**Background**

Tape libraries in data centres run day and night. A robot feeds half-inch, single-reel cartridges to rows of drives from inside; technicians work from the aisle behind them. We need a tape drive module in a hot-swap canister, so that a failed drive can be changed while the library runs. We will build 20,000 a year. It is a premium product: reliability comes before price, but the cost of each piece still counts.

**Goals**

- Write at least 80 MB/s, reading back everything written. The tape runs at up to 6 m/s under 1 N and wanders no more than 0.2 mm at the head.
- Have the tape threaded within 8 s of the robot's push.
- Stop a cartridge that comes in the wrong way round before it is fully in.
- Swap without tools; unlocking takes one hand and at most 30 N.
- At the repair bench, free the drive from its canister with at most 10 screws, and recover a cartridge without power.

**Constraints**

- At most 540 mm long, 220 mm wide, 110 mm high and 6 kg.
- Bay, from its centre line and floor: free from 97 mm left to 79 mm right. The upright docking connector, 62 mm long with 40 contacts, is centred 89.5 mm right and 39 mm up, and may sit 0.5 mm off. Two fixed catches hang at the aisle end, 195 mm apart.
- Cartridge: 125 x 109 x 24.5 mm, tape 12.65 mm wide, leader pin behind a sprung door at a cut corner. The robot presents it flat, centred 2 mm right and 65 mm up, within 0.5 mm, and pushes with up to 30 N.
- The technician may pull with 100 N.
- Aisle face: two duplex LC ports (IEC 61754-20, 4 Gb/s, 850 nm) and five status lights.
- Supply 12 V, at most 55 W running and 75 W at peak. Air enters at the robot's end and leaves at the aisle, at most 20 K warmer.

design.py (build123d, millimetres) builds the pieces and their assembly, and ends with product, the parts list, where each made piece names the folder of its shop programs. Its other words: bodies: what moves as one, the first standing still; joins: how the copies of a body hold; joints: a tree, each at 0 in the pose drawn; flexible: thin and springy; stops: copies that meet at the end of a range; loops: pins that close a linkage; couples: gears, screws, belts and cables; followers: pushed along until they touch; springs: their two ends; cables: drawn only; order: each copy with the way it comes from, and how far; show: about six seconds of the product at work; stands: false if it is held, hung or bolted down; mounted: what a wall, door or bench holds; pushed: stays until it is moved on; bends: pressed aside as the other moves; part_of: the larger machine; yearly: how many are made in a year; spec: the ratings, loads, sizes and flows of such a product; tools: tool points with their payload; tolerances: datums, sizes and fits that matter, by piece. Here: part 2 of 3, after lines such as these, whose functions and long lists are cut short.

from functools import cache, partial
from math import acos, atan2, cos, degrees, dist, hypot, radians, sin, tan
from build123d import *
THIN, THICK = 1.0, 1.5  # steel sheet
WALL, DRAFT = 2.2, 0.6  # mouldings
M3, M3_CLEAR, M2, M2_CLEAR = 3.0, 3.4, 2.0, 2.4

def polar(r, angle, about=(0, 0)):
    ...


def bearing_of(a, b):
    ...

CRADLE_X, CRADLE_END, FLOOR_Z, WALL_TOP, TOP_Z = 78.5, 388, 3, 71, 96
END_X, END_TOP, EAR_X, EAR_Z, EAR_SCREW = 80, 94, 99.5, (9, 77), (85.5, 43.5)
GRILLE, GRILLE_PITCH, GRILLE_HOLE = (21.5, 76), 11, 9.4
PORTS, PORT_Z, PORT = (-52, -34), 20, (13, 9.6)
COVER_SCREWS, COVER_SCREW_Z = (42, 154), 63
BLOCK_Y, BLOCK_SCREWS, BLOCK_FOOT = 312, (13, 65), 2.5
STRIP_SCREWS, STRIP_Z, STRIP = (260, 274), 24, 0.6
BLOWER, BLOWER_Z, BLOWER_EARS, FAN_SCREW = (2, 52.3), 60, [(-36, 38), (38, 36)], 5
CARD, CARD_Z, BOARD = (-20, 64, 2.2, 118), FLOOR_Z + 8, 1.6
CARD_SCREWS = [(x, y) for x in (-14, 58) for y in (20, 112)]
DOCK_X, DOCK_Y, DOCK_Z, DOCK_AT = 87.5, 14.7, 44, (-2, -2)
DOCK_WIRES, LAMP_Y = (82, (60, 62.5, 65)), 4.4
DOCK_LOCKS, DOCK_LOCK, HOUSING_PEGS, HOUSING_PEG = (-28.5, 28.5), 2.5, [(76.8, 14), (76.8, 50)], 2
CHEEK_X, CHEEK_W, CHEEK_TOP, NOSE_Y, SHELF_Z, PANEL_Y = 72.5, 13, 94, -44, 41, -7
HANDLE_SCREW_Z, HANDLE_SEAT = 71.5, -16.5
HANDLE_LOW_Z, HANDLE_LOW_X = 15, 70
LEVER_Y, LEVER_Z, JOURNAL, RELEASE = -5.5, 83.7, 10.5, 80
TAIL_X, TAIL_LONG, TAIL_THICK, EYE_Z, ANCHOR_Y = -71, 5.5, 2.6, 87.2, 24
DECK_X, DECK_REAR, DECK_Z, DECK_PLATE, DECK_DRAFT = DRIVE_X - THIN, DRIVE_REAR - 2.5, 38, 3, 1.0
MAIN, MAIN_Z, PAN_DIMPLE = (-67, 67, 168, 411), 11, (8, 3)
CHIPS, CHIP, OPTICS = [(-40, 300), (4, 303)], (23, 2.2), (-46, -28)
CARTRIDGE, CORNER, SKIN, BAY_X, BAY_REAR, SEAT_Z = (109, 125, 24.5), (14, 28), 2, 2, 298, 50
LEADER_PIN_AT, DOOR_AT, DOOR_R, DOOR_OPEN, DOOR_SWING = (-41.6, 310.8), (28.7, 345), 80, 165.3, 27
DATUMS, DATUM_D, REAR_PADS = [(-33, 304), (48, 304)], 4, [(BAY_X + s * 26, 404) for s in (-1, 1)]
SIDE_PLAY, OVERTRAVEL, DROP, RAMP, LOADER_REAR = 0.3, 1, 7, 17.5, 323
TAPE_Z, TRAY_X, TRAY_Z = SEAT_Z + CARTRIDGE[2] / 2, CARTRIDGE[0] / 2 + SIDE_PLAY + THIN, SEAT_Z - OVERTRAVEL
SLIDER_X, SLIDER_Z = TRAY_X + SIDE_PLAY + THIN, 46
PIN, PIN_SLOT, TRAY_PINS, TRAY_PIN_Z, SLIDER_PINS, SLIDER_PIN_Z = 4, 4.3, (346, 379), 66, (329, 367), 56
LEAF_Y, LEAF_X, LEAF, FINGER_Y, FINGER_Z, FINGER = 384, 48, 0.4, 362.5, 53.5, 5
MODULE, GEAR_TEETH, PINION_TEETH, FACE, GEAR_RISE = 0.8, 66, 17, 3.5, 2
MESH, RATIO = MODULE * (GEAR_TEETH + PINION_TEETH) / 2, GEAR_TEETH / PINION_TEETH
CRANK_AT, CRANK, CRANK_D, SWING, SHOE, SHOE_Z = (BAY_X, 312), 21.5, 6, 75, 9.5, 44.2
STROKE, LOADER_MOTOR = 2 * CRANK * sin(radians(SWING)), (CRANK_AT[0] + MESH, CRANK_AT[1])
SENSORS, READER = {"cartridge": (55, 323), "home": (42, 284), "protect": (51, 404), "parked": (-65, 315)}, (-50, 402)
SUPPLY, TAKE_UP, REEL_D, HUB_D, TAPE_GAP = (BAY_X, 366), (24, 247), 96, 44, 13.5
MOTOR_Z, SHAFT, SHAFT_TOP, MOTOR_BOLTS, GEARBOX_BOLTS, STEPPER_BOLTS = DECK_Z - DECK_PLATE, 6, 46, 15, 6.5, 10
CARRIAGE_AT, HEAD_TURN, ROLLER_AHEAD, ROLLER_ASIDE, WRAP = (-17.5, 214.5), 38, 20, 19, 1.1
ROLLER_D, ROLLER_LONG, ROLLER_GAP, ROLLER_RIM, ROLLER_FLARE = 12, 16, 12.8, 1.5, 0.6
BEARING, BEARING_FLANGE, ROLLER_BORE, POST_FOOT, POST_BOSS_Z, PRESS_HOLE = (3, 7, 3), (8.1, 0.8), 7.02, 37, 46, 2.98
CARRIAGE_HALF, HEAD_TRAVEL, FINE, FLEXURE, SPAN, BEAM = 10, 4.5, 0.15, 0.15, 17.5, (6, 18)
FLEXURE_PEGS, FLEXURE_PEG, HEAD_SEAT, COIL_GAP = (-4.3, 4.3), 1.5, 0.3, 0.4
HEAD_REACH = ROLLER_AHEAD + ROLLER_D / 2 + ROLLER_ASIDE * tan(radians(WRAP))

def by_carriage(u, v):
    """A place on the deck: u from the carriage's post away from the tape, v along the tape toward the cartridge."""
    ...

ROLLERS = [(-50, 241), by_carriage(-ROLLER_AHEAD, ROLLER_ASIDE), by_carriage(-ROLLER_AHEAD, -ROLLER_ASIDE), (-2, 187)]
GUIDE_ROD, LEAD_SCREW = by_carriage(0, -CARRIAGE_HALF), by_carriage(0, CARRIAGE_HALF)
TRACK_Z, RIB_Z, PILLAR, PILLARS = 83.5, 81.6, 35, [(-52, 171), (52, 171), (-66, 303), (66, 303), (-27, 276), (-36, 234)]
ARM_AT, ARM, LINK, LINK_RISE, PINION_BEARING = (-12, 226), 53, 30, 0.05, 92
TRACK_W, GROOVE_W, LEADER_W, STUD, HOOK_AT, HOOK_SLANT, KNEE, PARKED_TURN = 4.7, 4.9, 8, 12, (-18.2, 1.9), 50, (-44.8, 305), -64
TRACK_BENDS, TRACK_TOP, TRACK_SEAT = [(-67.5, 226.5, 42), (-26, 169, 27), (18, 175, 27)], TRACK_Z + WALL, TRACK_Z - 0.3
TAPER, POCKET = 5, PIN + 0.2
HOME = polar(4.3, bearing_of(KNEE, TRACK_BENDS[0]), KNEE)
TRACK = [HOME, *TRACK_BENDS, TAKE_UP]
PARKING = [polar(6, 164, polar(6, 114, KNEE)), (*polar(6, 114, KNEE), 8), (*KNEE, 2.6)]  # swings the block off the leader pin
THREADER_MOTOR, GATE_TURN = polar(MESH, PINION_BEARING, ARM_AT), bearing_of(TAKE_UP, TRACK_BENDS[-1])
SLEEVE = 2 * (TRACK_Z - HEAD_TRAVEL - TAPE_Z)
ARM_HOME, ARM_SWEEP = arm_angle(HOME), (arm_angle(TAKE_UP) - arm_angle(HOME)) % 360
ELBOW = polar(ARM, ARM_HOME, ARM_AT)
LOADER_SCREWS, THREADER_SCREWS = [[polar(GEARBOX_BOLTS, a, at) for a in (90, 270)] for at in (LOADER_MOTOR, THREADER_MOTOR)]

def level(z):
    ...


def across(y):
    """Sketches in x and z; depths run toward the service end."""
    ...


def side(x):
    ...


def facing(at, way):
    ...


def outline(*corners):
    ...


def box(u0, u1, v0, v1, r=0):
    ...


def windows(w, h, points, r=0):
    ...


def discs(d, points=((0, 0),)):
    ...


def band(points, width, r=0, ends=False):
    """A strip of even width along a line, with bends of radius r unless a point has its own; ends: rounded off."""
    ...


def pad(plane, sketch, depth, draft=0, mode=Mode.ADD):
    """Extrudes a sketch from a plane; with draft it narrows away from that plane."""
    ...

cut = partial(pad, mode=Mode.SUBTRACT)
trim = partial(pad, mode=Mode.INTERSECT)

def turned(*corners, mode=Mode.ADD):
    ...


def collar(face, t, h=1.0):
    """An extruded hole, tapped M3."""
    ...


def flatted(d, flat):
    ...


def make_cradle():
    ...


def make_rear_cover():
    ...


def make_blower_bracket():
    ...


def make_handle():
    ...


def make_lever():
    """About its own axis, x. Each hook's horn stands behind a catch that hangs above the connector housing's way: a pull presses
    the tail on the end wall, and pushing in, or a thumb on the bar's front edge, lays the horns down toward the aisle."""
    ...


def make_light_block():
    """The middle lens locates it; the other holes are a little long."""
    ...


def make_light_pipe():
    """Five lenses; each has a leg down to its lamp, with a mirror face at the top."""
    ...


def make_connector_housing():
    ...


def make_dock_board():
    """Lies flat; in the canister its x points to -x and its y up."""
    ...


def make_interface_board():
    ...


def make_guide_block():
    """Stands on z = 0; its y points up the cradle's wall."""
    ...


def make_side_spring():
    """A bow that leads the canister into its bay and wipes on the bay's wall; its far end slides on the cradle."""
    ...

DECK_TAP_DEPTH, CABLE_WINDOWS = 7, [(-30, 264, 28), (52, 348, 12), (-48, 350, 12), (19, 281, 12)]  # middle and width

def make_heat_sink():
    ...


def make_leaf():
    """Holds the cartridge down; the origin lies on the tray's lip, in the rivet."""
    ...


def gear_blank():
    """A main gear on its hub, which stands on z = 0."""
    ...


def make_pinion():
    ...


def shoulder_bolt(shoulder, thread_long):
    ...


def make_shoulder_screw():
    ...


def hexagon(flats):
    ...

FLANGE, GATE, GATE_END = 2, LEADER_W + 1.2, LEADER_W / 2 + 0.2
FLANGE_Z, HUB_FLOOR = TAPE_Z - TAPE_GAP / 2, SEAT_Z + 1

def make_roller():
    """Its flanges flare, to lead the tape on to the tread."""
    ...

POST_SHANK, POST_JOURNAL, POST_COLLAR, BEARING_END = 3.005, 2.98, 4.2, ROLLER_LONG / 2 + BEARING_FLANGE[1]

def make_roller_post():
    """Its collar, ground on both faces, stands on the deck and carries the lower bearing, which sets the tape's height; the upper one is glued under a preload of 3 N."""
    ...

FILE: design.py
# Threader


def make_track_plate():
    """The threader pin runs in the slot, whose ends stop it; its last stretch narrows and centres the pin over the reel.
    The leader block's stud follows between the ribs, which end short of the reel's axis."""
    rib, wide, play = TRACK_Z - RIB_Z, GROOVE_W + 3.6, (TRACK_W - PIN) / 2 - 0.15
    slot = [polar(play, bearing_of(*TRACK[:2]), HOME), *TRACK_BENDS, polar(TAPER, GATE_TURN, TAKE_UP)]
    neck = outline((0, -POCKET / 2), (TAPER, -TRACK_W / 2), (TAPER, TRACK_W / 2), (0, POCKET / 2)) + discs(POCKET)
    with BuildPart() as part:
        pad(level(TRACK_Z), outline((-72, DECK_REAR + 1, 3), (72, DECK_REAR + 1, 3), (72, 309, 3), (-30, 309, 3), (-42, 318, 3), (-72, 318, 3)), WALL)
        pad(level(TRACK_Z), band(TRACK, wide), -rib)
        for a, b in zip(PARKING, [*PARKING[1:], polar(1, bearing_of(*TRACK[:2]), HOME)]):
            pad(level(TRACK_Z), band([a[:2], b[:2]], wide, ends=True), -rib)
        cut(level(TRACK_Z), discs(2 * STUD + PIN + 1.5, [TAKE_UP]), -rib)
        pad(level(TRACK_Z), band([(-70, 295), (-70, 245)], 1.6), -rib)
        pad(level(TRACK_Z), band([(70, 295), (70, DECK_REAR + 3), (20, DECK_REAR + 3)], 1.6, 3), -rib)
        pad(level(TRACK_Z), discs(10, PILLARS) + discs(8, [ARM_AT]), -rib)
        cut(level(TRACK_Z), band([*PARKING, *slot[1:]], GROOVE_W, ends=True), -rib)
        cut(level(TRACK_Z), band(slot, TRACK_W, ends=True), WALL)
        cut(Plane((*TAKE_UP, TRACK_Z), (*polar(1, GATE_TURN), 0), UP), neck, WALL)
        cut(level(TRACK_SEAT), discs(6.2, PILLARS), TRACK_TOP - TRACK_SEAT)
        for d, places in ((M3_CLEAR, PILLARS), (M2_CLEAR, THREADER_SCREWS), (4.5, [THREADER_MOTOR]), (M3 + 1, [ARM_AT]), (3.1, [GUIDE_ROD]), (2.2, [LEAD_SCREW])):
            cut(level(RIB_Z), discs(d, places), TRACK_TOP - RIB_Z)
    return part.part


def make_threader_arm():
    with BuildPart() as part:
        add(gear_blank())
        pad(level(GEAR_RISE + FACE), outline((17, -7), (ARM + 4.5, -4.3, 4), (ARM + 4.5, 4.3, 4), (17, 7)), -FACE, 1)
        pad(level(GEAR_RISE), discs(8, [(ARM, 0)]), LINK_RISE + THICK + 0.15 - GEAR_RISE)
        cut(level(0), discs(PIN + 0.2, [(ARM, 0)]), GEAR_RISE + FACE)
    return part.part


def make_threader_link():
    """Slides on the track plate, and the arm above it keeps its elbow down."""
    with BuildPart() as part:
        pad(level(0), box(-5.5, LINK + 5.5, -5.5, 5.5, 4), THICK)
        cut(level(0), discs(PIN), THICK)
        collar(facing((LINK, 0, THICK), UP), THICK, 1.3)
    return part.part


LEADER_Z, LEADER_TOP, LEVER_UNDER, HOOK_ROOT = FLANGE_Z - FLANGE, RIB_Z - 0.15, 77.5, -4
JOURNAL_LONG = TRACK_TOP + LINK_RISE - LEADER_Z + 0.05


def make_threader_pin():
    """Screwed up into the link; the leader block stands on its head and turns on its shank."""
    return shoulder_bolt(JOURNAL_LONG, 3)


def leader_rooms():
    """Open to the side: the room for leader pin and tape between the hooks, and the gap that passes over the cartridge's roof."""
    tail = 2 - HUB_D / 2
    with BuildPart() as part:
        pad(level(FLANGE_Z), outline((-4.3, -2, 1), (-4, 30), (-30, 30), (-30, 2.6), (tail - 0.2, 2.4, 1.2), (tail, -2, 1)), TAPE_GAP)
        trim(across(30), box(-40, 0, FLANGE_Z - 0.25, FLANGE_Z + TAPE_GAP + 0.25), 33, 0.5)
        pad(level(FLANGE_Z + TAPE_GAP + FLANGE), outline((-STUD - 2.8, -2.8), (-3.9, -2.8), (-3.6, 30), (-STUD - 3, 30)), LEVER_UNDER - FLANGE_Z - TAPE_GAP - FLANGE)
    return part.part


def make_leader_block():
    """Travels along x. It swings in between the cartridge's floor and roof, and two hooks, each with a spring finger, snap on to
    the leader pin's necks of 1.6, above and below the tape. In the take-up reel its tail completes the hub's round."""
    r, half, top = HUB_D / 2, LEADER_W / 2, FLANGE_Z + TAPE_GAP + FLANGE
    body = (box(-r - 1, 0, -half, half) & discs(HUB_D)) + discs(LEADER_W)
    jaw = [(HOOK_ROOT, 0.3, 0.5), (-0.5, 0.3), (0.3, 0.7), (1.1, 0.7), (4, 2.2)]
    finger = [(HOOK_ROOT, -1.7, 0.5), (3, -1.7), (3, -1.2), (1.7, -0.75), (0.7, -0.75), (0.4, -0.9), (HOOK_ROOT, -0.9, 0.5)]
    hook = outline(*jaw, (7, -2.8), (HOOK_ROOT, -2.8, 0.5), *finger) + discs(1.7)
    with BuildPart() as part:
        for z in (LEADER_Z, top):
            pad(level(TAPE_Z), body, z - TAPE_Z, DRAFT)
        pad(level(top), outline((-4.2, -3.8, 0.5), (3.8, -3.8, 3.7), (3.8, 3.8, 3.7), (-4.2, 3.8, 0.5)), LEADER_TOP - top, DRAFT)
        add(leader_rooms(), mode=Mode.SUBTRACT)
        pad(level(LEVER_UNDER), band([(-STUD, 0), (0, 0)], 5, ends=True), LEADER_TOP - LEVER_UNDER, DRAFT)
        pad(level(LEADER_TOP), discs(GROOVE_W - 0.5, [(-STUD, 0)]), TRACK_Z - 0.3 - LEADER_TOP)
        for z in (LEADER_Z, top - FLANGE):
            cut(Plane((*HOOK_AT, z), (*polar(1, HOOK_SLANT), 0), UP), hook, FLANGE)
        cut(level(LEADER_Z), discs(PIN + 0.1), LEADER_TOP - LEADER_Z)
    return part.part


# Head actuator, about the middle of the carriage's post; without the head's cleaning brush


def flexure_post():
    """At each end, two pegs locate a flexure and one screw clamps it."""
    with BuildPart() as part:
        for s in (-1, 1):
            pad(level(0), windows(BEAM[0], BEAM[0], [(0, 0)], 0.5), s * BEAM[1] / 2, 0.5)
            pad(level(0), windows(2.4, 11.4, [(0, 0)], 0.5), s * BEAM[1] / 2, 0.5)
            pad(level(s * BEAM[1] / 2), discs(FLEXURE_PEG, [(0, v) for v in FLEXURE_PEGS]), s)
            cut(level(s * BEAM[1] / 2), discs(1.85), -s * BEAM[1] / 2, 0.5)
    return part.part


NUT = 8


def make_carriage():
    with BuildPart() as part:
        for s in (-1, 1):
            pad(level(0), discs(7, [(0, -CARRIAGE_HALF)]), s * SLEEVE / 2, DRAFT)
            pad(level(0), discs(7, [(0, CARRIAGE_HALF)]), s * NUT / 2, DRAFT)
            pad(level(0), windows(2.4, 6, [(0, 5), (0, -5)]), s * NUT / 2, 0.5)
        add(flexure_post())
        cut(level(-SLEEVE / 2), discs(3.03, [(0, -CARRIAGE_HALF)]), SLEEVE)
        cut(level(-NUT / 2), discs(M3, [(0, CARRIAGE_HALF)]), NUT)
    return part.part


def make_head_beam():
    """The head is set for azimuth and wrap in a jig, and bonded to the flat seat."""
    with BuildPart() as part:
        add(flexure_post())
        pad(side(1 - BEAM[0] / 2), box(-2, 2, -6, 6), -1 - HEAD_SEAT)
    return part.part


def make_flexure():
    with BuildPart() as part:
        pad(level(0), box(-SPAN, 0, -3, 3) + windows(5.6, 11.8, [(0, 0), (-SPAN, 0)], 0.8), FLEXURE)
        cut(level(0), discs(M2_CLEAR, [(0, 0), (-SPAN, 0)]), FLEXURE)
        cut(level(0), discs(FLEXURE_PEG + 0.04, [(u, v) for u in (0, -SPAN) for v in FLEXURE_PEGS]), FLEXURE)
    return part.part


def coil(outer, wire, length):
    with BuildPart() as part:
        turned((outer / 2 - wire, 0), (outer / 2, 0), (outer / 2, length), (outer / 2 - wire, length))
    return part.part


LEVER_SPRING, PRELOAD_SPRING = (4.5, 0.5, ANCHOR_Y), (5, 0.4, TRACK_Z - TAPE_Z - NUT / 2)


def make_lever_spring():
    return coil(*LEVER_SPRING)


def make_preload_spring():
    return coil(*PRELOAD_SPRING)


# Bought parts


@cache
def pan_screw(d, length, point=0.12):
    head, high = {2: (4, 1.6), 2.2: (4.2, 1.8), 2.9: (5.5, 2.4), 3: (5.6, 2.4), 5: (8, 2.4)}[d]
    with BuildPart() as part:
        turned((0, -length), (d / 2 - min(point, 0.4) * d, -length), (d / 2, point * d - length), (d / 2, 0), (head / 2, 0), (head / 2, high, 0.55 * high), (0, high))
        for w, h in ((0.55, 0.14), (0.14, 0.55)):
            cut(level(high), windows(w * head, h * head, [(0, 0)]), -high / 2)
    return part.part


def socket_screw(d, length, head, key):
    with BuildPart() as part:
        turned((0, -length), (0.38 * d, -length), (d / 2, 0.12 * d - length), (d / 2, 0), (head / 2, 0), (head / 2, d, 0.3), (0, d))
        cut(level(d), hexagon(key), -0.55 * d)
    return part.part


def flat_screw():
    with BuildPart() as part:
        turned((0, -5), (1.2, -5), (M3 / 2, -4.7), (M3 / 2, -1.1), (1.7, -1.1), (2.8, 0), (0, 0))
        cut(level(0), hexagon(2), -1)
    return part.part


def rod(d, length, bore=0):
    with BuildPart() as part:
        pad(level(0), discs(d), length)
        if bore:
            cut(level(0), discs(bore), length)
    return part.part


def clinch_pin(length, sheet=THIN):  # without the head, which sinks flush into the sheet
    with BuildPart() as part:
        turned((0, 0), (PIN / 2 + 0.045, 0), (PIN / 2 + 0.045, sheet), (PIN / 2, sheet), (PIN / 2, length, 0.4), (0, length))
    return part.part


def datum_pin():
    with BuildPart() as part:
        turned((0, -8), (1.2, -8), (1.5, -7.5), (1.5, 0), (DATUM_D / 2, 0), (DATUM_D / 2, 1.5), (0.3, 4.5), (0, 4.5))
    return part.part


def outer_ring():
    (_, d, wide), (rim, thick) = BEARING, BEARING_FLANGE
    with BuildPart() as part:
        turned((2.2, 0), (rim / 2, 0), (rim / 2, thick), (d / 2, thick), (d / 2, wide), (2.2, wide))
    return part.part


def dowel(length):
    with BuildPart() as part:
        add(rod(3, length))
        chamfer(part.edges().filter_by(GeomType.CIRCLE), 0.3)
    return part.part


def rivet(grip):
    with BuildPart() as part:
        with BuildSketch(Plane.XZ):
            with BuildLine():
                RadiusArc((0, 1.2), (1.75, 0), 1.88)
                Polyline((1.75, 0), (1, 0), (1, -grip), (1.75, -grip))
                RadiusArc((1.75, -grip), (0, -grip - 1.2), 1.88)
                Line((0, -grip - 1.2), (0, 1.2))
            make_face()
        revolve()
    return part.part


def pillar():
    with BuildPart() as part:
        pad(level(0), hexagon(5.5), PILLAR)
        pad(level(0), discs(M3), -6)
        cut(level(PILLAR), discs(M3), -8)
    return part.part


def reel_motor():
    with BuildPart() as part:
        turned((3.05, 2), (6.99, 2), (6.99, 0), (28, 0), (28, -15, 1), (3.05, -15))
        cut(level(0), discs(M3, [polar(MOTOR_BOLTS, 90 + 120 * k) for k in range(3)]), -7)
    return part.part


def reel_shaft():
    top = SHAFT_TOP - MOTOR_Z
    with BuildPart() as part:
        pad(level(-15), discs(SHAFT), top + 9.5)
        cut(level(-15), hexagon(2.5), 3)
        pad(level(top), flatted(SHAFT, 2.5), -5.5)
        cut(level(top), discs(M3), -8)
    return part.part


def gear_motor():
    with BuildPart() as part:
        pad(level(0), box(-9, 11, -6, 6, 1), -10)
        pad(side(11), box(-6, 6, -10, -0.5, 3.5), 17)
        pad(side(28), discs(9.5, [(0, -5.25)]), 5)
        cut(level(0), discs(3.1), -8)
        cut(level(0), discs(M2, [(s * GEARBOX_BOLTS, 0) for s in (-1, 1)]), -5)
    return part.part


def gear_shaft():
    with BuildPart() as part:
        pad(level(-8), discs(3), 10)
        pad(level(2), flatted(3, 1), 7)
    return part.part


def stepper():
    with BuildPart() as part:
        pad(level(0), discs(15), -12)
        pad(level(0), band([(-STEPPER_BOLTS, 0), (STEPPER_BOLTS, 0)], 5.5, ends=True), -2.5)
        cut(level(0), discs(3.1), -10)
        cut(level(0), discs(M2, [(s * STEPPER_BOLTS, 0) for s in (-1, 1)]), -2.5)
    return part.part


def lead_screw():
    with BuildPart() as part:
        pad(level(-10), discs(M3), TRACK_Z - MOTOR_Z + 9.5)
        pad(level(0), discs(2), TRACK_TOP - MOTOR_Z - 0.2)
    return part.part

def head():
    face, back = -HEAD_REACH, -SPAN - BEAM[0] / 2 - HEAD_SEAT
    with BuildPart() as part:
        pad(level(-11), outline((back, -3.5), (face + 1, -3.5), (face, -1), (face, 1), (face + 1, 3.5), (back, 3.5)), 22)
    return part.part


def coil_magnet():
    with BuildPart() as part:
        pad(side(-BEAM[0] / 2), box(-5, 5, -7, 7, 1), -8)
        cut(side(-BEAM[0] / 2 - 2), box(-3 - COIL_GAP, 3 + COIL_GAP, -4 - FINE, 4 + FINE), -6)
    return part.part


def voice_coil():
    with BuildPart() as part:
        pad(side(BEAM[0] / 2 - SPAN), box(-3, 3, -4, 4), SPAN - BEAM[0] - 2.1)
    return part.part


def blower():
    x0, x1 = [GRILLE[0] - BLOWER[0] + s * 28 for s in (-1, 1)]
    with BuildPart() as part:
        pad(level(0), discs(94), 33)
        pad(level(0), box(x0, x1, THICK + 0.3 - BLOWER[1], 0), 33)
        pad(level(0), discs(12, BLOWER_EARS), 6)
        cut(level(1.5), discs(91), 30)
        cut(level(1.5), box(x0 + 1.5, x1 - 1.5, -BLOWER[1], 0), 30)
        cut(level(0), discs(70), 1.5)
        pad(level(31.5), discs(8), -12)
        cut(level(0), discs(4.3, BLOWER_EARS), 6)
    return part.part


def impeller():
    with BuildPart() as part:
        turned((0, 14), (18, 14, 3), (18, 28.5), (38, 28.5), (38, 30), (4.05, 30), (4.05, 19.5), (0, 19.5))
        with BuildSketch(level(3)), PolarLocations(33.5, 24):
            Rectangle(9, 1, rotation=25)
        extrude(amount=26)
    return part.part


def coupler():
    """Duplex LC adapter, IEC 61754-20: ports 4.69 square at 6.25, from both ends; each catch lies 9.9 from the mating plane."""
    (w, h), mouth_to_catch = PORT, 1.8
    half = 9.9 + mouth_to_catch
    with BuildPart() as part:
        pad(across(THICK / 2 - half), windows(w - 0.1, h - 0.1, [(0, 0)]), -2 * half)
        pad(across(0), windows(w + 3, h + 1, [(0, 0)]), 2)
        for s in (-1, 1):
            pad(level(-2), outline((s * 6, THICK), (s * (w / 2 + 0.5), THICK), (s * 6, THICK + 6)), 4)
            mouth = across(THICK / 2 + s * half)
            cut(mouth, windows(4.69, 4.69, [(u * 3.125, -1.2) for u in (-1, 1)]), s * (half - 0.5))
            cut(mouth, windows(2.4, 3, [(u * 3.125, 2.5) for u in (-1, 1)]), s * 10)
            cut(mouth.offset(s * mouth_to_catch), windows(4.45, 2.6, [(u * 3.125, 2.4) for u in (-1, 1)]), s * 8.6)
            pad(mouth.offset(s * (half - 0.5)), discs(2.85, [(u * 3.125, -1.2) for u in (-1, 1)]), -s * 3.5)
        cut(across(THICK / 2 - half), discs(1.25, [(u * 3.125, -1.2) for u in (-1, 1)]), -2 * half)
    return part.part


def dock_connector():
    with BuildPart() as part:
        pad(level(0), box(-5, 5, -27, 27, 1), 9)
        cut(level(9), box(-2.5, 2.5, -23, 23), -6.5, 5)
        pad(level(2), box(-0.8, 0.8, -20, 20), 5.5)
        for v in DOCK_LOCKS:  # guide posts, each anchored by a lock that is soldered through the board
            pad(level(0), windows(6, 5, [(0, v)]), 10)
            pad(level(10), windows(6, 5, [(0, v)]), 3, 30)
            pad(level(0), discs(DOCK_LOCK - 0.2, [(0, v)]), -BOARD - 0.8)
    return part.part


def brick(w, d, h):
    with BuildPart() as part:
        pad(level(0), windows(w, d, [(0, 0)]), h)
    return part.part


def sensor(half=4, eye=2):
    with BuildPart() as part:
        pad(level(0), box(-14, 4, -half, half, 1), BOARD)
        pad(level(BOARD), box(-12, -6, -eye, eye), 4)
        cut(level(0), discs(3.2), BOARD)
    return part.part


def door_arc(thick, low, high, angle):
    return revolve(Plane.XZ * box(DOOR_R - thick / 2, DOOR_R + thick / 2, low, high), Axis.Z, angle, mode=Mode.PRIVATE)


def cartridge():  # the shell, without reel, tape and leader pin
    (w, d, h), y = CARTRIDGE, BAY_REAR
    left, right, floor, roof = BAY_X - w / 2, BAY_X + w / 2, SEAT_Z + SKIN, SEAT_Z + h - SKIN
    with BuildPart() as part:
        pad(level(SEAT_Z), outline((left + CORNER[0], y), (right, y, 3), (right, y + d, 3), (left, y + d, 3), (left, y + CORNER[1])), h)
        chamfer(part.edges().filter_by(Plane.XY), 1)
        cut(level(floor), outline((-38, y - 2), (-37.6, y + 3), (-33, y + 11), (-20, SUPPLY[1]), (-47, SUPPLY[1]), (left + 1, y + CORNER[1]), (left - 2, y + CORNER[1])), roof - floor)
        cut(level(floor - 1), band([LEADER_PIN_AT, polar(8, bearing_of(*TRACK[:2]), LEADER_PIN_AT)], 3.2, ends=True), roof - floor + 2)
        add(place(DOOR_AT, 0, DOOR_OPEN - 1) * door_arc(1.2, floor, roof, DOOR_SWING + 23.5), mode=Mode.SUBTRACT)
        cut(level(FINGER_Z - 1), box(left - 1, left + FINGER + 0.4, y, FINGER_Y + 2), 3)
        cut(level(SEAT_Z), discs(47, [SUPPLY]) + discs(DATUM_D + 0.2, DATUMS), 5)
        cut(level(SEAT_Z), windows(6, 4, [polar(9, 180, SENSORS["protect"])]), 5)
    return part.part


def cartridge_door():
    with BuildPart() as part:
        add(door_arc(0.8, FINGER_Z + 2.2, SEAT_Z + CARTRIDGE[2] - SKIN - 0.1, 22.5))
        add(door_arc(0.8, SEAT_Z + SKIN + 0.1, FINGER_Z + 2.2, 2))
    return part.part


# Connectors on the boards, and the cables between them

CARD_PLUGS = {"dock": (52, 66), "blower": (-10, 66), "power": (34, 108), "signal": (6, 108)}
MAIN_PLUGS = {"power": (36, 179), "signal": (6, 176), "supply": (58, 370), "take-up": (59, 252), "loader": (53, 334), "threader": (-38, 275), "stepper": (-52, 240),
              "coil": (-14, 252), "head 1": (-38, 251), "head 2": (-38, 263), "cartridge": (53, 343), "home": (29, 281), "protect": (53, 352), "parked": (-56, 350), "reader": (-42, 350)}
UP, DOWN, FORE, AFT, LEFT, RIGHT = (0, 0, 1), (0, 0, -1), (0, 1, 0), (0, -1, 0), (-1, 0, 0), (1, 0, 0)


def cable(d, colour, *points):
    return {"d": d, "finish": f"{colour} plastic", "through": [[p[2] if len(p) > 2 else "frame", p[0], p[1]] for p in points]}


def main_plug(name, u=0, v=0):
    return (MAIN_PLUGS[name][0] + u, MAIN_PLUGS[name][1] + v, MAIN_Z + BOARD + 4), DOWN


def card_plug(name, u=0, v=0, way=DOWN):
    return (CARD_PLUGS[name][0] + u, CARD_PLUGS[name][1] + v, CARD_Z + BOARD + 4), way


def wires(count, way):
    """Wires side by side at the plugs' pitch; way gives the points of each."""
    return [cable(1.2, colour, *way(2 * k + 1 - count)) for k, colour in enumerate(("red", "black", "blue", "yellow", "green", "white", "grey", "brown")[:count])]


def window(number, u):
    return (CABLE_WINDOWS[number][0] + u, CABLE_WINDOWS[number][1], DECK_Z), DOWN


def sensor_wires(count, name, at, number, u):
    way = RIGHT if at[0] < 0 else LEFT
    return wires(count, lambda k: [((at[0] + 14 * way[0], at[1] + k, DECK_Z + 1), way), window(number, u + k / 2), main_plug(name, k)])


CABLES = [
    *[cable(2, colour, ((DOCK_WIRES[0], DOCK_Y, z), AFT), ((76, 4.5, z), LEFT), ((62, 12, z - 14), DOWN), card_plug("dock", *pin))
      for colour, z, pin in zip(("red", "black", "grey"), DOCK_WIRES[1], ((-1.5, 4.5), (1.5, 4.5), (0, -1.5)))],
    *[cable(1.8, colour, card_plug("power", 0, k, UP), ((36, 150, 18 - k), FORE), ((MAIN_PLUGS["power"][0], MAIN[2] + 2, MAIN_Z + BOARD + 3.7 - k), FORE)) for k, colour in ((1.5, "red"), (-1.5, "black"))],
    cable(2.5, "grey", card_plug("signal", way=UP), ((6, 150, 20), FORE), main_plug("signal")),
    *[cable(1.6, "orange", ((a + k, 12.4, PORT_Z - 1.2), FORE), ((b + k, MAIN[2], MAIN_Z + BOARD + 5), FORE)) for a, b in zip(PORTS, OPTICS) for k in (-3.125, 3.125)],
    *wires(4, lambda k: [((BLOWER[0] + k, BLOWER[1] + 47, BLOWER_Z + 5), FORE), ((k, 108, 50), DOWN), card_plug("blower", k)]),
    *wires(8, lambda k: [((SUPPLY[0] + 28, SUPPLY[1], 27.5 + 0.8 * k), RIGHT), main_plug("supply", 0, k)]),
    *wires(8, lambda k: [((*polar(28, 60, TAKE_UP), 27.5 + 0.8 * k), RIGHT), main_plug("take-up", 0, k)]),
    *wires(6, lambda k: [((LOADER_MOTOR[0] + 6, LOADER_MOTOR[1] + 22 + k, 30), RIGHT), main_plug("loader", k)]),
    *wires(4, lambda k: [((LEAD_SCREW[0] - 7.5, LEAD_SCREW[1], 28 + k), LEFT), main_plug("stepper", k)]),
    *wires(6, lambda k: [((THREADER_MOTOR[0] - 6, THREADER_MOTOR[1] + 6 + k, 78), LEFT), ((-34 + k, 264, 60), DOWN), window(0, k - 4), main_plug("threader", k)]),
    *[cable(2.5, "orange", ((*by_carriage(-SPAN - 6, 2 * s), TAPE_Z - 11), DOWN, "head"), ((-42 + s, 229, 42.5 + 1.5 * s), FORE), ((-38 + 2 * s, 252, 42), FORE), window(0, 2 * s - 10),
            ((*MAIN_PLUGS[name], MAIN_Z + BOARD + 1), DOWN)) for s, name in ((-1, "head 1"), (1, "head 2"))],
    *wires(2, lambda k: [((*by_carriage(-7, 5), TAPE_Z + k), FORE, "carriage"), ((-29, 236, 46 + k), FORE), window(0, 9 + k), main_plug("coil", k)]),
    *[w for name, number, u in (("cartridge", 1, -3), ("home", 3, 0), ("protect", 1, 3), ("parked", 2, -3)) for w in sensor_wires(3, name, SENSORS[name], number, u)],
    *sensor_wires(4, "reader", READER, 2, 3),
]


def each(name, *numbers):
    return [f"{name}-{k}" for k in numbers]


def first(name, count):
    return each(name, *range(1, count + 1))


def put(copies, way=None, travel=30):
    return {"put": [copies] if isinstance(copies, str) else copies, **({"from": way, "travel": travel} if way else {})}


def both_sides(name):
    return put(each(name, 1, 2), LEFT, 15), put(each(name, 3, 4), RIGHT, 15)


def hinge(name, moves, at, axis=UP, on="frame", **more):
    return {"name": name, "type": "hinge", "on": on, "moves": moves, "at": at, "axis": axis, **more}


def slide(name, moves, axis, travel, on="frame", **more):
    return {"name": name, "type": "slide", "on": on, "moves": moves, "at": more.pop("at"), "axis": axis, "range": travel, **more}


GALVANISED, BLACK_RESIN, ACETAL, SPRING_STRIP = "galvanised steel DX51D", "PC-ABS V0", "acetal (POM)", "stainless spring steel 301"
MADE = {
    "Cradle": (GALVANISED, "steel"), "Rear cover": (GALVANISED, "steel"), "Blower bracket": (GALVANISED, "zinc steel"),
    "Handle": (BLACK_RESIN, "black plastic"), "Locking lever": ("PA6-GF30 V0", "black plastic"), "Lever spring": ("stainless steel 304", "stainless steel"),
    "Light block": (BLACK_RESIN, "black plastic"), "Light pipe": ("PC", "clear"), "Connector housing": (BLACK_RESIN, "black plastic"),
    "Dock board": ("FR4", "green plastic"), "Interface board": ("FR4", "green plastic"), "Main board": ("FR4", "green plastic"),
    "Guide block": (BLACK_RESIN, "black plastic"), "Side spring": (SPRING_STRIP, "stainless steel"),
    "Drive cover": (GALVANISED, "zinc steel"), "Bottom cover": (GALVANISED, "zinc steel"), "Bezel": (BLACK_RESIN, "black plastic"),
    "Air baffle": ("foam", "dark grey plastic"), "Deck": ("aluminium A380", "aluminium"), "Heat sink": ("aluminium 6063-T6", "aluminium"),
    "Tray": (GALVANISED, "zinc steel"), "Hold-down leaf": (SPRING_STRIP, "stainless steel"), "Cam slider": (GALVANISED, "zinc steel"),
    "Left guide": (GALVANISED, "zinc steel"), "Right guide": (GALVANISED, "zinc steel"),
    "Loader gear": (ACETAL, "white plastic"), "Crank shoe": ("PA6", "white plastic"), "Pinion": ("alloy steel 42CrMo4", "blackened steel"), "Shoulder screw": ("cold-heading steel C10C", "zinc steel"),
    "Clutch": ("PBT-GF30", "black plastic"), "Take-up reel": ("PBT-GF30", "grey plastic"), "Reel flange": ("PBT-GF30", "grey plastic"),
    "Roller": ("aluminium 6061-T6", "aluminium"), "Roller post": ("stainless steel 304", "stainless steel"),
    "Track plate": ("PBT-GF30", "black plastic"), "Threader arm": (ACETAL, "white plastic"), "Threader link": (GALVANISED, "zinc steel"),
    "Threader pin": ("stainless steel 304", "stainless steel"), "Leader block": (ACETAL, "white plastic"),
    "Carriage": ("PPS-GF40", "black plastic"), "Head beam": ("PPS-GF40", "black plastic"), "Flexure": (SPRING_STRIP, "stainless steel"),
    "Preload spring": ("stainless steel 304", "stainless steel"),
}
STANDARD = {
    "Mount screw": "ISO7045 M3x8", "Lid screw": "ISO7045 M3x6", "Bezel screw": "ISO7045 M3x8", "Tab screw": "ISO7045 M3x4", "Handle screw": "ISO7045 M3x20",
    "Ear screw": "TAPPING 2.9x9.5", "Strip screw": "ISO7045 M3x4", "Block screw": "ISO7045 M3x6", "Standoff": "STANDOFF M3x8",
    "Card screw": "ISO7045 M3x6", "Board screw": "ISO7045 M3x8", "Motor screw": "ISO7045 M3x8", "Small screw": "ISO7045 M2x5", "Deck screw": "ISO7045 M3x6",
    "Reel screw": "ISO7045 M3x8", "Track screw": "ISO7045 M3x6", "Flexure screw": "TAPPING 2.2x6.5", "Leaf rivet": "RIVET 2x1.4",
    "Reel washer": "ISO7089 M3", "Arm insert": "INSERT M3x4", "Guide rod": "ISO2338 3x50",
}


def thread(d, pitch, male, start, end):
    return {"male": male, "d": d, "pitch": pitch, "from": start, "to": end}


def sockets(d, pitch, places, depth, z=0):
    return [thread(d, pitch, False, (*at, z), (*at, z + depth)) for at in places]


def unit(name, finish, grams, threads=(), **more):
    return {"bought": name, "finish": finish, "grams": grams, **({"threads": threads} if threads else {}), **more}


# The take-up reel's gate lies square to the flat of its shaft, so the absolute angle tells the drive where the gate is as soon as it has power
REEL_MOTOR, GEAR_MOTOR = "brushless reel motor 56 x 15 with absolute encoder, 12 V 8 W", "worm gear motor N20 12 V 0.8 W 60 rpm, with encoder and hand wheel"
ROLLER_BEARING, TAPE_CARTRIDGE = "flanged ball bearing F683ZZ 3 x 7 x 3", "half-inch single-reel tape cartridge 125 x 109 x 24.5, with sprung door"
STEPPER, VOICE_COIL, FAN = "stepper motor 15 mm with lead screw M3, 12 V 1 W", "voice coil actuator 1 W", "blower fan 97 x 33 12 V 6 W 22 CFM 200 Pa, with tachometer and PWM leads"
UNITS = {
    "Cover screw": unit("undercut flat head screw M3x5", "zinc steel", 0.3, [thread(M3, 0.5, True, (0, 0, -1.1), (0, 0, -5))]),
    "Cheek screw": unit("thread-forming hexagon socket screw 2.5 x 10", "zinc steel", 0.5, [thread(2.5, -1.1, True, (0, 0, 0), (0, 0, -10))]),
    "Blower screw": unit("thread-forming fan screw 5 x 8", "zinc steel", 1.5, [thread(FAN_SCREW, -1.6, True, (0, 0, 0), (0, 0, -8))]),
    "Datum pin": unit("tapered locating pin, head 4 x 4.5, shank 3 m6 x 8", "stainless steel", 0.7),
    "Inner ring": unit(ROLLER_BEARING, "steel", 0.15), "Outer ring": unit(ROLLER_BEARING, "steel", 0.35),
    "Pillar": unit("hexagon standoff M3 x 35, male and female", "brass", 8, [thread(M3, 0.5, True, (0, 0, 0), (0, 0, -6)), *sockets(M3, 0.5, [(0, 0)], -8, PILLAR)]),
    "Cam pin": unit("self-clinching pin 4 x 6", "stainless steel", 0.6), "Elbow pin": unit("self-clinching pin 4 x 5", "stainless steel", 0.5),
    "Reel motor": unit(REEL_MOTOR, "steel", 230, sockets(M3, 0.5, [polar(MOTOR_BOLTS, 90 + 120 * k) for k in range(3)], -7)),
    "Reel shaft": unit(REEL_MOTOR, "steel", 5, sockets(M3, 0.5, [(0, 0)], -8, SHAFT_TOP - MOTOR_Z)),
    "Gear motor": unit(GEAR_MOTOR, "steel", 16, sockets(M2, 0.4, [(s * GEARBOX_BOLTS, 0) for s in (-1, 1)], -5)), "Gear shaft": unit(GEAR_MOTOR, "steel", 1),
    "Stepper": unit(STEPPER, "steel", 12, sockets(M2, 0.4, [(s * STEPPER_BOLTS, 0) for s in (-1, 1)], -2.5)),
    "Lead screw": unit(STEPPER, "stainless steel", 3, [thread(M3, 0.5, True, (0, 0, 4), (0, 0, TRACK_Z - MOTOR_Z - 0.5))]),
    "Head": unit("thin-film tape head, 2 modules of 16 channels, with flex cables", "dark grey plastic", 2, material="ceramic"),
    "Coil magnet": unit(VOICE_COIL, "steel", 6), "Voice coil": unit(VOICE_COIL, "copper", 0.6),
    "Clutch magnet": unit("bonded ring magnet 34 x 14 x 3", "dark grey plastic", 12),
    "Blower": unit(FAN, "black plastic", 120), "Impeller": unit(FAN, "black plastic", 50),
    "LC adapter": unit("duplex LC adapter, snap-in", "beige plastic", 3, material="PBT"),
    "Docking connector": unit("blind-mate docking connector, 40 staggered contacts, float 1.5", "grey plastic", 9),
    "Transceiver": unit("SFF optical transceiver 4 Gb/s 850 nm 3.3 V 0.7 W", "steel", 16),
    "Controller chip": unit("controller chip BGA 23 x 23, 7 W", "black plastic", 3), "Channel chip": unit("read-write channel chip BGA 23 x 23, 6 W", "black plastic", 3),
    "Sensor": unit("convergent reflective optical sensor module 3.3 V, range 1 to 8 mm", "green plastic", 1),
    "Far sensor": unit("convergent reflective optical sensor module 3.3 V, range 5 to 20 mm", "green plastic", 1),
    "Memory reader": unit("cartridge memory reader module 13.56 MHz, I2C, 3.3 V", "green plastic", 2),
    "Cartridge": unit(TAPE_CARTRIDGE, "black plastic", 239, prop=True), "Cartridge door": unit(TAPE_CARTRIDGE, "grey plastic", 1),
}
THREADS = {"Shoulder screw": [thread(M3, 0.5, True, (0, 0, -0.5), (0, 0, -4))], "Deck": sockets(M3, 0.5, [CRANK_AT], -6, DECK_Z),
           "Threader pin": [thread(M3, 0.5, True, (0, 0, -0.5), (0, 0, -3))], "Threader link": sockets(M3, 0.5, [(LINK, 0)], THICK + 1.3)}
LOAD, THREAD, STEPS = 2 * SWING * RATIO, ARM_SWEEP * RATIO, HEAD_TRAVEL / 0.5 * 360
CRANK_PIN, TO_TAPE = polar(CRANK, -SWING, CRANK_AT), (*polar(-1, HEAD_TURN), 0)


def place(xy, z, turn=0):
    return Location((*xy, z), (0, 0, turn))


def driven(at, way):
    """A screw that bears there, with its head toward that side."""
    return facing(at, way).location


def meshing(toward, turn):
    """How a pinion is turned that stands that way from a gear so turned."""
    return toward + 180 + 180 / PINION_TEETH + (toward - turn) * RATIO


product = {
    "name": "Enterprise tape drive in a hot-swap canister",
    "yearly": 20000,
    "pieces": {**{name: {"folder": name.lower().replace(" ", "_").replace("-", "_"), "material": material, "finish": finish,
                         **({"flexible": True} if material == SPRING_STRIP else {}), **({"threads": THREADS[name]} if name in THREADS else {})} for name, (material, finish) in MADE.items()},
               **{name: {"bought": size} for name, size in STANDARD.items()}, **UNITS},
    "bodies": {
        "frame": ["Cradle-1"], "lever": ["Locking lever-1"], "impeller": ["Impeller-1"],
        "loader pinion": ["Gear shaft-1", "Pinion-1"], "loader gear": ["Loader gear-1"], "shoe": ["Crank shoe-1"], "slider": ["Cam slider-1", *each("Cam pin", 5, 6, 7, 8)],
        "tray": ["Tray-1", *first("Cam pin", 4), *first("Hold-down leaf", 2), *first("Leaf rivet", 2)], "cartridge": ["Cartridge-1"], "door": ["Cartridge door-1"],
        "threader pinion": ["Gear shaft-2", "Pinion-2"], "arm": ["Threader arm-1"], "link": ["Threader link-1", "Elbow pin-1", "Threader pin-1"], "leader": ["Leader block-1"],
        "clutch": ["Reel shaft-1", "Clutch-1", "Clutch magnet-1", "Reel washer-1", "Reel screw-1"], "reel": ["Reel shaft-2", "Take-up reel-1", "Reel flange-1", "Reel washer-2", "Reel screw-2"],
        **{f"roller {k}": [f"Roller-{k}", *each("Outer ring", 2 * k - 1, 2 * k)] for k in range(1, 5)},
        "lead screw": ["Lead screw-1"], "carriage": ["Carriage-1", "Coil magnet-1", *first("Flexure", 2), *each("Flexure screw", 1, 2)],
        "head": ["Head beam-1", "Head-1", "Voice coil-1", *each("Flexure screw", 3, 4)],
    },
    "joins": [  # pins and standoffs in sheet are clinched, the insert is heat-set, and screws that turn have a dry locking patch
        ["Blower bracket-1", "Rear cover-1", "weld"], ["Light pipe-1", "Light block-1", "glue"], ["Dock board-1", "Connector housing-1", "snap"],
        ["Docking connector-1", "Dock board-1", "solder"], *[[c, "Cradle-1", "press"] for c in first("Standoff", 4)], *[[c, "Cradle-1", "snap"] for c in first("LC adapter", 2)],
        *[[c, "Main board-1", "solder"] for c in ("Controller chip-1", "Channel chip-1", *first("Transceiver", 2))],
        ["Heat sink-1", "Controller chip-1", "glue"], ["Heat sink-2", "Channel chip-1", "glue"],
        *[[c, "Deck-1", "press"] for c in (*first("Roller post", 4), *first("Datum pin", 2), "Guide rod-1")],
        *[[f"{ring}-{k}", f"{seat}-{(k + 1) // 2}", "glue"] for k in range(1, 9) for ring, seat in (("Inner ring", "Roller post"), ("Outer ring", "Roller"))],
        *[[f"Cam pin-{k}", "Tray-1" if k < 5 else "Cam slider-1", "press"] for k in range(1, 9)], ["Elbow pin-1", "Threader link-1", "press"],
        *[[f"Pinion-{k}", f"Gear shaft-{k}", "glue"] for k in (1, 2)], ["Arm insert-1", "Track plate-1", "press"], ["Air baffle-1", "Drive cover-1", "glue"],
        ["Clutch magnet-1", "Clutch-1", "glue"], ["Reel flange-1", "Take-up reel-1", "weld"],
        ["Coil magnet-1", "Carriage-1", "glue"], ["Voice coil-1", "Head beam-1", "glue"], ["Head-1", "Head beam-1", "glue"],
    ],

    "joints": [
        hinge("latch", "lever", (0, LEVER_Y, LEVER_Z), RIGHT, range=[0, RELEASE]),
        hinge("blow", "impeller", (*BLOWER, BLOWER_Z + 24)),
        hinge("eject", "loader pinion", (*LOADER_MOTOR, DECK_Z), DOWN, range=[0, LOAD], holds_by=["Gear motor-1", "Gear shaft-1"]),
        hinge("crank", "loader gear", (*CRANK_AT, DECK_Z + 3), range=[0, 2 * SWING]),
        slide("shift", "slider", FORE, [0, STROKE], at=(BAY_X, 350, SLIDER_PIN_Z)),
        slide("wipe", "shoe", RIGHT, [0, CRANK + CRANK_AT[0] - CRANK_PIN[0]], "slider", at=(*CRANK_PIN, SLIDER_Z)),
        slide("lift", "tray", (0, -RAMP, DROP), [-0.4, hypot(RAMP, DROP) + 0.4], "slider", at=(BAY_X, 356, TRAY_PIN_Z)),
        slide("pick", "cartridge", FORE, [0, 110], "tray", at=(BAY_X, 360, TAPE_Z), comes_out=True, after={"eject": LOAD}),
        hinge("door", "door", (*DOOR_AT, TAPE_Z), on="cartridge", range=[0, DOOR_SWING]),
        hinge("thread", "threader pinion", (*THREADER_MOTOR, TRACK_Z), DOWN, range=[0, THREAD], holds_by=["Gear motor-2", "Gear shaft-2"]),  # the board lets the loader eject only while the block is parked
        hinge("sweep", "arm", (*ARM_AT, TRACK_TOP + 3), range=[0, ARM_SWEEP]),
        hinge("elbow", "link", (*ELBOW, TRACK_TOP + 3), on="arm", range=[-128, 3]),
        hinge("swivel", "leader", (*HOME, TAPE_Z), on="link"),
        hinge("supply", "clutch", (*SUPPLY, MOTOR_Z)), hinge("take-up", "reel", (*TAKE_UP, MOTOR_Z)),
        *[hinge(f"roller {k}", f"roller {k}", (*at, TAPE_Z)) for k, at in enumerate(ROLLERS, 1)],
        hinge("step", "lead screw", (*LEAD_SCREW, MOTOR_Z), DOWN, range=[-STEPS, STEPS]),
        slide("band", "carriage", UP, [-HEAD_TRAVEL, HEAD_TRAVEL], at=(*GUIDE_ROD, TAPE_Z)),
        slide("follow", "head", UP, [-FINE, FINE], "carriage", at=(*by_carriage(-8, 0), TAPE_Z)),
    ],
    "stops": [
        {"joint": "latch", "at": 0, "between": ["Locking lever-1", "Cradle-1"]}, {"joint": "latch", "at": RELEASE, "between": ["Locking lever-1", "Handle-1"]},
        *[{"joint": "eject", "at": at, "between": [pin, "Left guide-1"]} for at, pin in ((0, "Cam pin-5"), (LOAD, "Cam pin-6"))],
        *[{"joint": "thread", "at": at, "between": ["Threader pin-1", "Track plate-1"]} for at in (0, THREAD)],
        {"joint": "band", "at": -HEAD_TRAVEL, "between": ["Carriage-1", "Deck-1"]}, {"joint": "band", "at": HEAD_TRAVEL, "between": ["Carriage-1", "Track plate-1"]},
    ],
    "loops": [{"between": ["shoe", "loader gear"], "at": (*CRANK_PIN, SLIDER_Z), "axis": UP}],
    "couples": [
        {"follows": "crank", "drive": "eject", "ratio": 1 / RATIO, "between": ["Loader gear-1", "Pinion-1"]},
        {"follows": "sweep", "drive": "thread", "ratio": 1 / RATIO, "between": ["Threader arm-1", "Pinion-2"]},
        {"follows": "band", "drive": "step", "ratio": 0.5 / 360, "between": ["Carriage-1", "Lead screw-1"]},
    ],
    "followers": [{"joint": "lift", "between": ["Cam pin-1", "Left guide-1"], "pushed": True},
                  {"joint": "elbow", "between": ["Threader pin-1", "Track plate-1"], "pushed": True},
                  {"joint": "swivel", "between": ["Leader block-1", "Track plate-1", "Take-up reel-1"], "pushed": True},
                  {"joint": "door", "between": ["Cartridge door-1", "Tray-1"], "toward": 1}],
    "bends": [[c, "Cartridge-1"] for c in first("Hold-down leaf", 2)],
    "springs": [
        {"copy": "Lever spring-1", "from": ["lever", (TAIL_X, 0, EYE_Z)], "to": ["frame", (TAIL_X, ANCHOR_Y, EYE_Z)]},
        {"copy": "Preload spring-1", "from": ["carriage", (*LEAD_SCREW, TAPE_Z + NUT / 2)], "to": ["frame", (*LEAD_SCREW, TRACK_Z)]},
        *[{"copy": f"Flexure-{k}", "from": ["carriage", (*CARRIAGE_AT, z)], "to": ["head", (*by_carriage(-SPAN, 0), z)]}
          for k, z in ((1, TAPE_Z - BEAM[1] / 2), (2, TAPE_Z + BEAM[1] / 2))],
    ],
    "cables": CABLES,
    "order": [
        put("Cradle-1"), put(first("Standoff", 4), DOWN, 12),
        put("Light pipe-1", FORE, 10), put("Light block-1", AFT, 10), put(first("LC adapter", 2), AFT, 20),
        {"put": ["Interface board-1"], "path": [(0, 8, 0), (0, 0, 90)]}, put(first("Card screw", 4), UP, 10),
        {"group": "dock", "steps": [put("Dock board-1"), put("Docking connector-1", FORE, 10)]},
        {"group": "side connector", "steps": [put("Connector housing-1"), put("@dock", FORE, 15)]},
        {"put": ["@side connector"], "path": [(0, THICK, 0), (30, 0, 0)]}, put("Ear screw-1", AFT, 15),
        put("Locking lever-1", AFT, 20), put("Handle-1", AFT, 30), put(first("Handle screw", 2), AFT, 35), put(first("Cheek screw", 2), FORE, 12),
        put("Lever spring-1", FORE, 10),
        put(["Side spring-1", "Guide block-1"], LEFT, 20), put(first("Strip screw", 2) + first("Block screw", 2), LEFT, 20),
        {"group": "drive", "steps": [
            put("Deck-1"), put([*first("Datum pin", 2), "Guide rod-1", *first("Pillar", 6)], UP, 15),
            *[put([f"Reel motor-{k}", f"Reel shaft-{k}"], DOWN, 45) for k in (1, 2)], put(first("Motor screw", 6), UP, 15),
            put("Clutch-1", UP, 20), put(["Clutch magnet-1", "Reel washer-1"], UP, 15), put("Reel screw-1", UP, 15),
            put(["Stepper-1", "Lead screw-1"], DOWN, 80), put(["Gear motor-1", "Gear shaft-1"], DOWN, 40), put(first("Small screw", 4), UP, 15),
            *[step for k in range(1, 5) for step in (
                {"group": f"roller {k}", "steps": [put(f"Roller post-{k}"), put([f"Inner ring-{2 * k - 1}", f"Outer ring-{2 * k - 1}"], UP, 25),
                                                   put(f"Roller-{k}", UP, 20), put([f"Inner ring-{2 * k}", f"Outer ring-{2 * k}"], UP, 10)]},
                put(f"@roller {k}", UP, 20))],
            {"group": "actuator", "steps": [
                put("Carriage-1"), put(["Coil magnet-1", "Voice coil-1"], TO_TAPE, 15), put("Head beam-1", TO_TAPE, 15), put("Flexure-1", DOWN, 15), put("Flexure-2", UP, 15),
                put(each("Flexure screw", 1, 3), DOWN, 15), put(each("Flexure screw", 2, 4), UP, 15), put("Head-1", TO_TAPE, 15)]},
            put("@actuator", UP, 45), put("Preload spring-1", UP, 25),  # the lead screw is turned to draw the carriage on
            put([*first("Sensor", 2), *first("Far sensor", 2), "Memory reader-1"], UP, 15), put(each("Deck screw", *range(5, 10)), UP, 15),
            put("Pinion-1", UP, 15), put("Loader gear-1", UP, 15), put(["Shoulder screw-1", "Crank shoe-1"], UP, 15),
            {"group": "slider", "steps": [put("Cam slider-1"), put(each("Cam pin", 5, 6), RIGHT, 10), put(each("Cam pin", 7, 8), LEFT, 10)]},
            {"group": "tray", "steps": [put("Tray-1"), put(each("Cam pin", 1, 2), RIGHT, 10), put(each("Cam pin", 3, 4), LEFT, 10),
                                        put(first("Hold-down leaf", 2), DOWN, 10), put(first("Leaf rivet", 2), UP, 10)]},
            {"group": "loader", "steps": [put("@slider"), {"put": ["@tray"], "path": [(0, -RAMP, DROP), (0, 0, 30)]}, put(["Cartridge-1", "Cartridge door-1"], FORE, 110)]},
            put("@loader", UP, 45),
            put("Left guide-1", LEFT, 20), put("Right guide-1", RIGHT, 20), put(first("Deck screw", 4), UP, 45),
            put("Take-up reel-1", UP, 50), put("Reel washer-2", UP, 30), put("Reel screw-2", UP, 30), put("Reel flange-1", UP, 20),
            {"group": "link", "steps": [put("Threader link-1"), put("Elbow pin-1", DOWN, 10)]},
            {"group": "threader", "steps": [
                put("Track plate-1"), put("Arm insert-1", UP, 10), put(["Gear motor-2", "Gear shaft-2"], DOWN, 15), put(each("Small screw", 5, 6), UP, 10), put("Pinion-2", UP, 10),
                put("@link", UP, 10), put("Leader block-1", DOWN, 10), put("Threader pin-1", DOWN, 40)]},
            put("@threader", UP, 40), put(first("Track screw", 6), UP, 10), put("Threader arm-1", UP, 10), put("Shoulder screw-2", UP, 15),
            {"group": "electronics", "steps": [put("Main board-1"), put(["Controller chip-1", "Channel chip-1", *first("Transceiver", 2)], UP, 10), put(first("Heat sink", 2), UP, 10)]},
            put("@electronics", DOWN, 30), put("Bottom cover-1", DOWN, 10), put(first("Board screw", 6), DOWN, 15),
            put("Drive cover-1", UP, 95), put(first("Lid screw", 2), AFT, 15), put("Air baffle-1", AFT, 10), put("Bezel-1", FORE, 30), put(first("Bezel screw", 2), FORE, 25), put("Tab screw-1", UP, 10)]},
        put("@drive", UP, 95), *both_sides("Mount screw"),
        {"group": "cooler", "steps": [put("Rear cover-1"), put("Blower bracket-1", DOWN, 45), put(["Blower-1", "Impeller-1"], FORE, 120), put(first("Blower screw", 2), DOWN, 15)]},
        put("@cooler", UP, 50), *both_sides("Cover screw"),
    ],
    "show": [
        {"move": {"latch": RELEASE}, "seconds": 0.5}, {"move": {"latch": 0}, "seconds": 0.3}, {"light": True, "seconds": 0.3},
        {"move": {"eject": LOAD}, "seconds": 0.8}, {"move": {"pick": 80}, "seconds": 0.6}, {"move": {"pick": 0}, "seconds": 0.6}, {"move": {"eject": 0}, "seconds": 0.8},
        {"move": {"thread": THREAD}, "seconds": 1.2},
        {"move": {"take-up": 1440, "supply": 720, "blow": 3600, "step": STEPS / 2, **{f"roller {k}": 5280 for k in range(1, 5)}}, "seconds": 2, "steady": True},
    ],
    "tolerances": {  # the four rollers stand level within the tape's play between their flanges
        "Roller post": {"datums": [(1.8, 0, POST_BOSS_Z - TAPE_Z)], "features": [{"at": (1.8, 0, -BEARING_END), "place": 0.01}]},
        "Roller": {"datums": [(ROLLER_D / 2, 0, ROLLER_LONG / 2)], "features": [{"at": (ROLLER_D / 2, 0, -ROLLER_LONG / 2), "place": 0.02}]},
    },
    "stands": False, "mounted": ["Cradle-1"], "part_of": "tape library",
    "spec": {
        "size": [483, 199, 96], "grams": 5000, "volts": 12, "watts": 46, "mates": [["LC adapter-1", "LC adapter"]],
        "swap": {"pull": AFT, "grip": "Handle-1", "release": "latch", "tools": False}, "air": {"in": FORE, "watts": 46, "rise": 15},
        "loads": [{"on": "Handle-1", "newtons": 100, "way": AFT, "at": (0, -36, 31)}, {"joint": "latch", "newtons": 30}],
        "work": [{"drive": "eject", "by": "motor", "out": "shift", "travel": STROKE, "newtons": 15, "rated": 125},
                 {"drive": "thread", "by": "motor", "out": "sweep", "travel": ARM_SWEEP, "newtons": 250, "rated": 125}],
    },
}

if __name__ == "__main__":
    bay, dock = Pos(BAY_X, 0, 0), Plane((DOCK_X, DOCK_Y, DOCK_Z), LEFT, FORE).location
    carriage, main_top, sides = place(CARRIAGE_AT, TAPE_Z, HEAD_TURN), MAIN_Z + BOARD, (-1, 1)
    loader_turn, threader_turn = meshing(0, -SWING), meshing(PINION_BEARING, ARM_HOME)
    rings = [driven((*at, TAPE_Z + s * BEARING_END), (0, 0, -s)) for at in ROLLERS for s in sides]
    pinion, roller, post, sink, leaf, flexure, shoulder = make_pinion(), make_roller(), make_roller_post(), make_heat_sink(), make_leaf(), make_flexure(), make_shoulder_screw()
    adapter, chip = coupler(), brick(CHIP[0], CHIP[0], CHIP[1])
    assembly = Compound(children=[
        Location() * make_cradle(),  # Cradle-1
        Location() * make_rear_cover(),  # Rear cover-1
        Location() * make_blower_bracket(),  # Blower bracket-1
        place(BLOWER, BLOWER_Z) * blower(),  # Blower-1
        place(BLOWER, BLOWER_Z) * impeller(),  # Impeller-1
        *[driven((BLOWER[0] + u, BLOWER[1] + v, BLOWER_Z - THIN), DOWN) * pan_screw(FAN_SCREW, 8, 0.2) for u, v in BLOWER_EARS],  # Blower screw
        *[driven((s * CRADLE_X, y, COVER_SCREW_Z), (s, 0, 0)) * flat_screw() for s in sides for y in COVER_SCREWS],  # Cover screw
        Location() * make_handle(),  # Handle-1
        *[driven((s * CHEEK_X, HANDLE_SEAT, HANDLE_SCREW_Z), AFT) * pan_screw(3, 20) for s in sides],  # Handle screw
        *[driven((s * HANDLE_LOW_X, THICK, HANDLE_LOW_Z), FORE) * socket_screw(2.5, 10, 4.5, 2) for s in sides],  # Cheek screw
        driven((EAR_SCREW[0], 0, EAR_SCREW[1]), AFT) * pan_screw(2.9, 9.5, 0.8),  # Ear screw-1
        Pos(0, LEVER_Y, LEVER_Z) * make_lever(),  # Locking lever-1
        driven((TAIL_X, 0, EYE_Z), FORE) * make_lever_spring(),  # Lever spring-1
        Location() * make_light_block(),  # Light block-1
        Location() * make_light_pipe(),  # Light pipe-1
        *[Pos(x, 0, PORT_Z) * adapter for x in PORTS],  # LC adapter
        Location() * make_connector_housing(),  # Connector housing-1
        dock * make_dock_board(),  # Dock board-1
        dock * Pos(*DOCK_AT, BOARD) * dock_connector(),  # Docking connector-1
        Pos(0, 0, CARD_Z) * make_interface_board(),  # Interface board-1
        *[place(at, FLOOR_Z) * rod(4.2, 8, M3) for at in CARD_SCREWS],  # Standoff
        *[place(at, CARD_Z + BOARD) * pan_screw(3, 6) for at in CARD_SCREWS],  # Card screw
        Plane((-CRADLE_X, BLOCK_Y, 0), AFT, LEFT).location * make_guide_block(),  # Guide block-1
        *[driven((-CRADLE_X - BLOCK_FOOT, BLOCK_Y, z), LEFT) * pan_screw(3, 6) for z in BLOCK_SCREWS],  # Block screw
        Location() * make_side_spring(),  # Side spring-1
        *[driven((-CRADLE_X - STRIP, y, STRIP_Z), LEFT) * pan_screw(3, 4) for y in STRIP_SCREWS],  # Strip screw
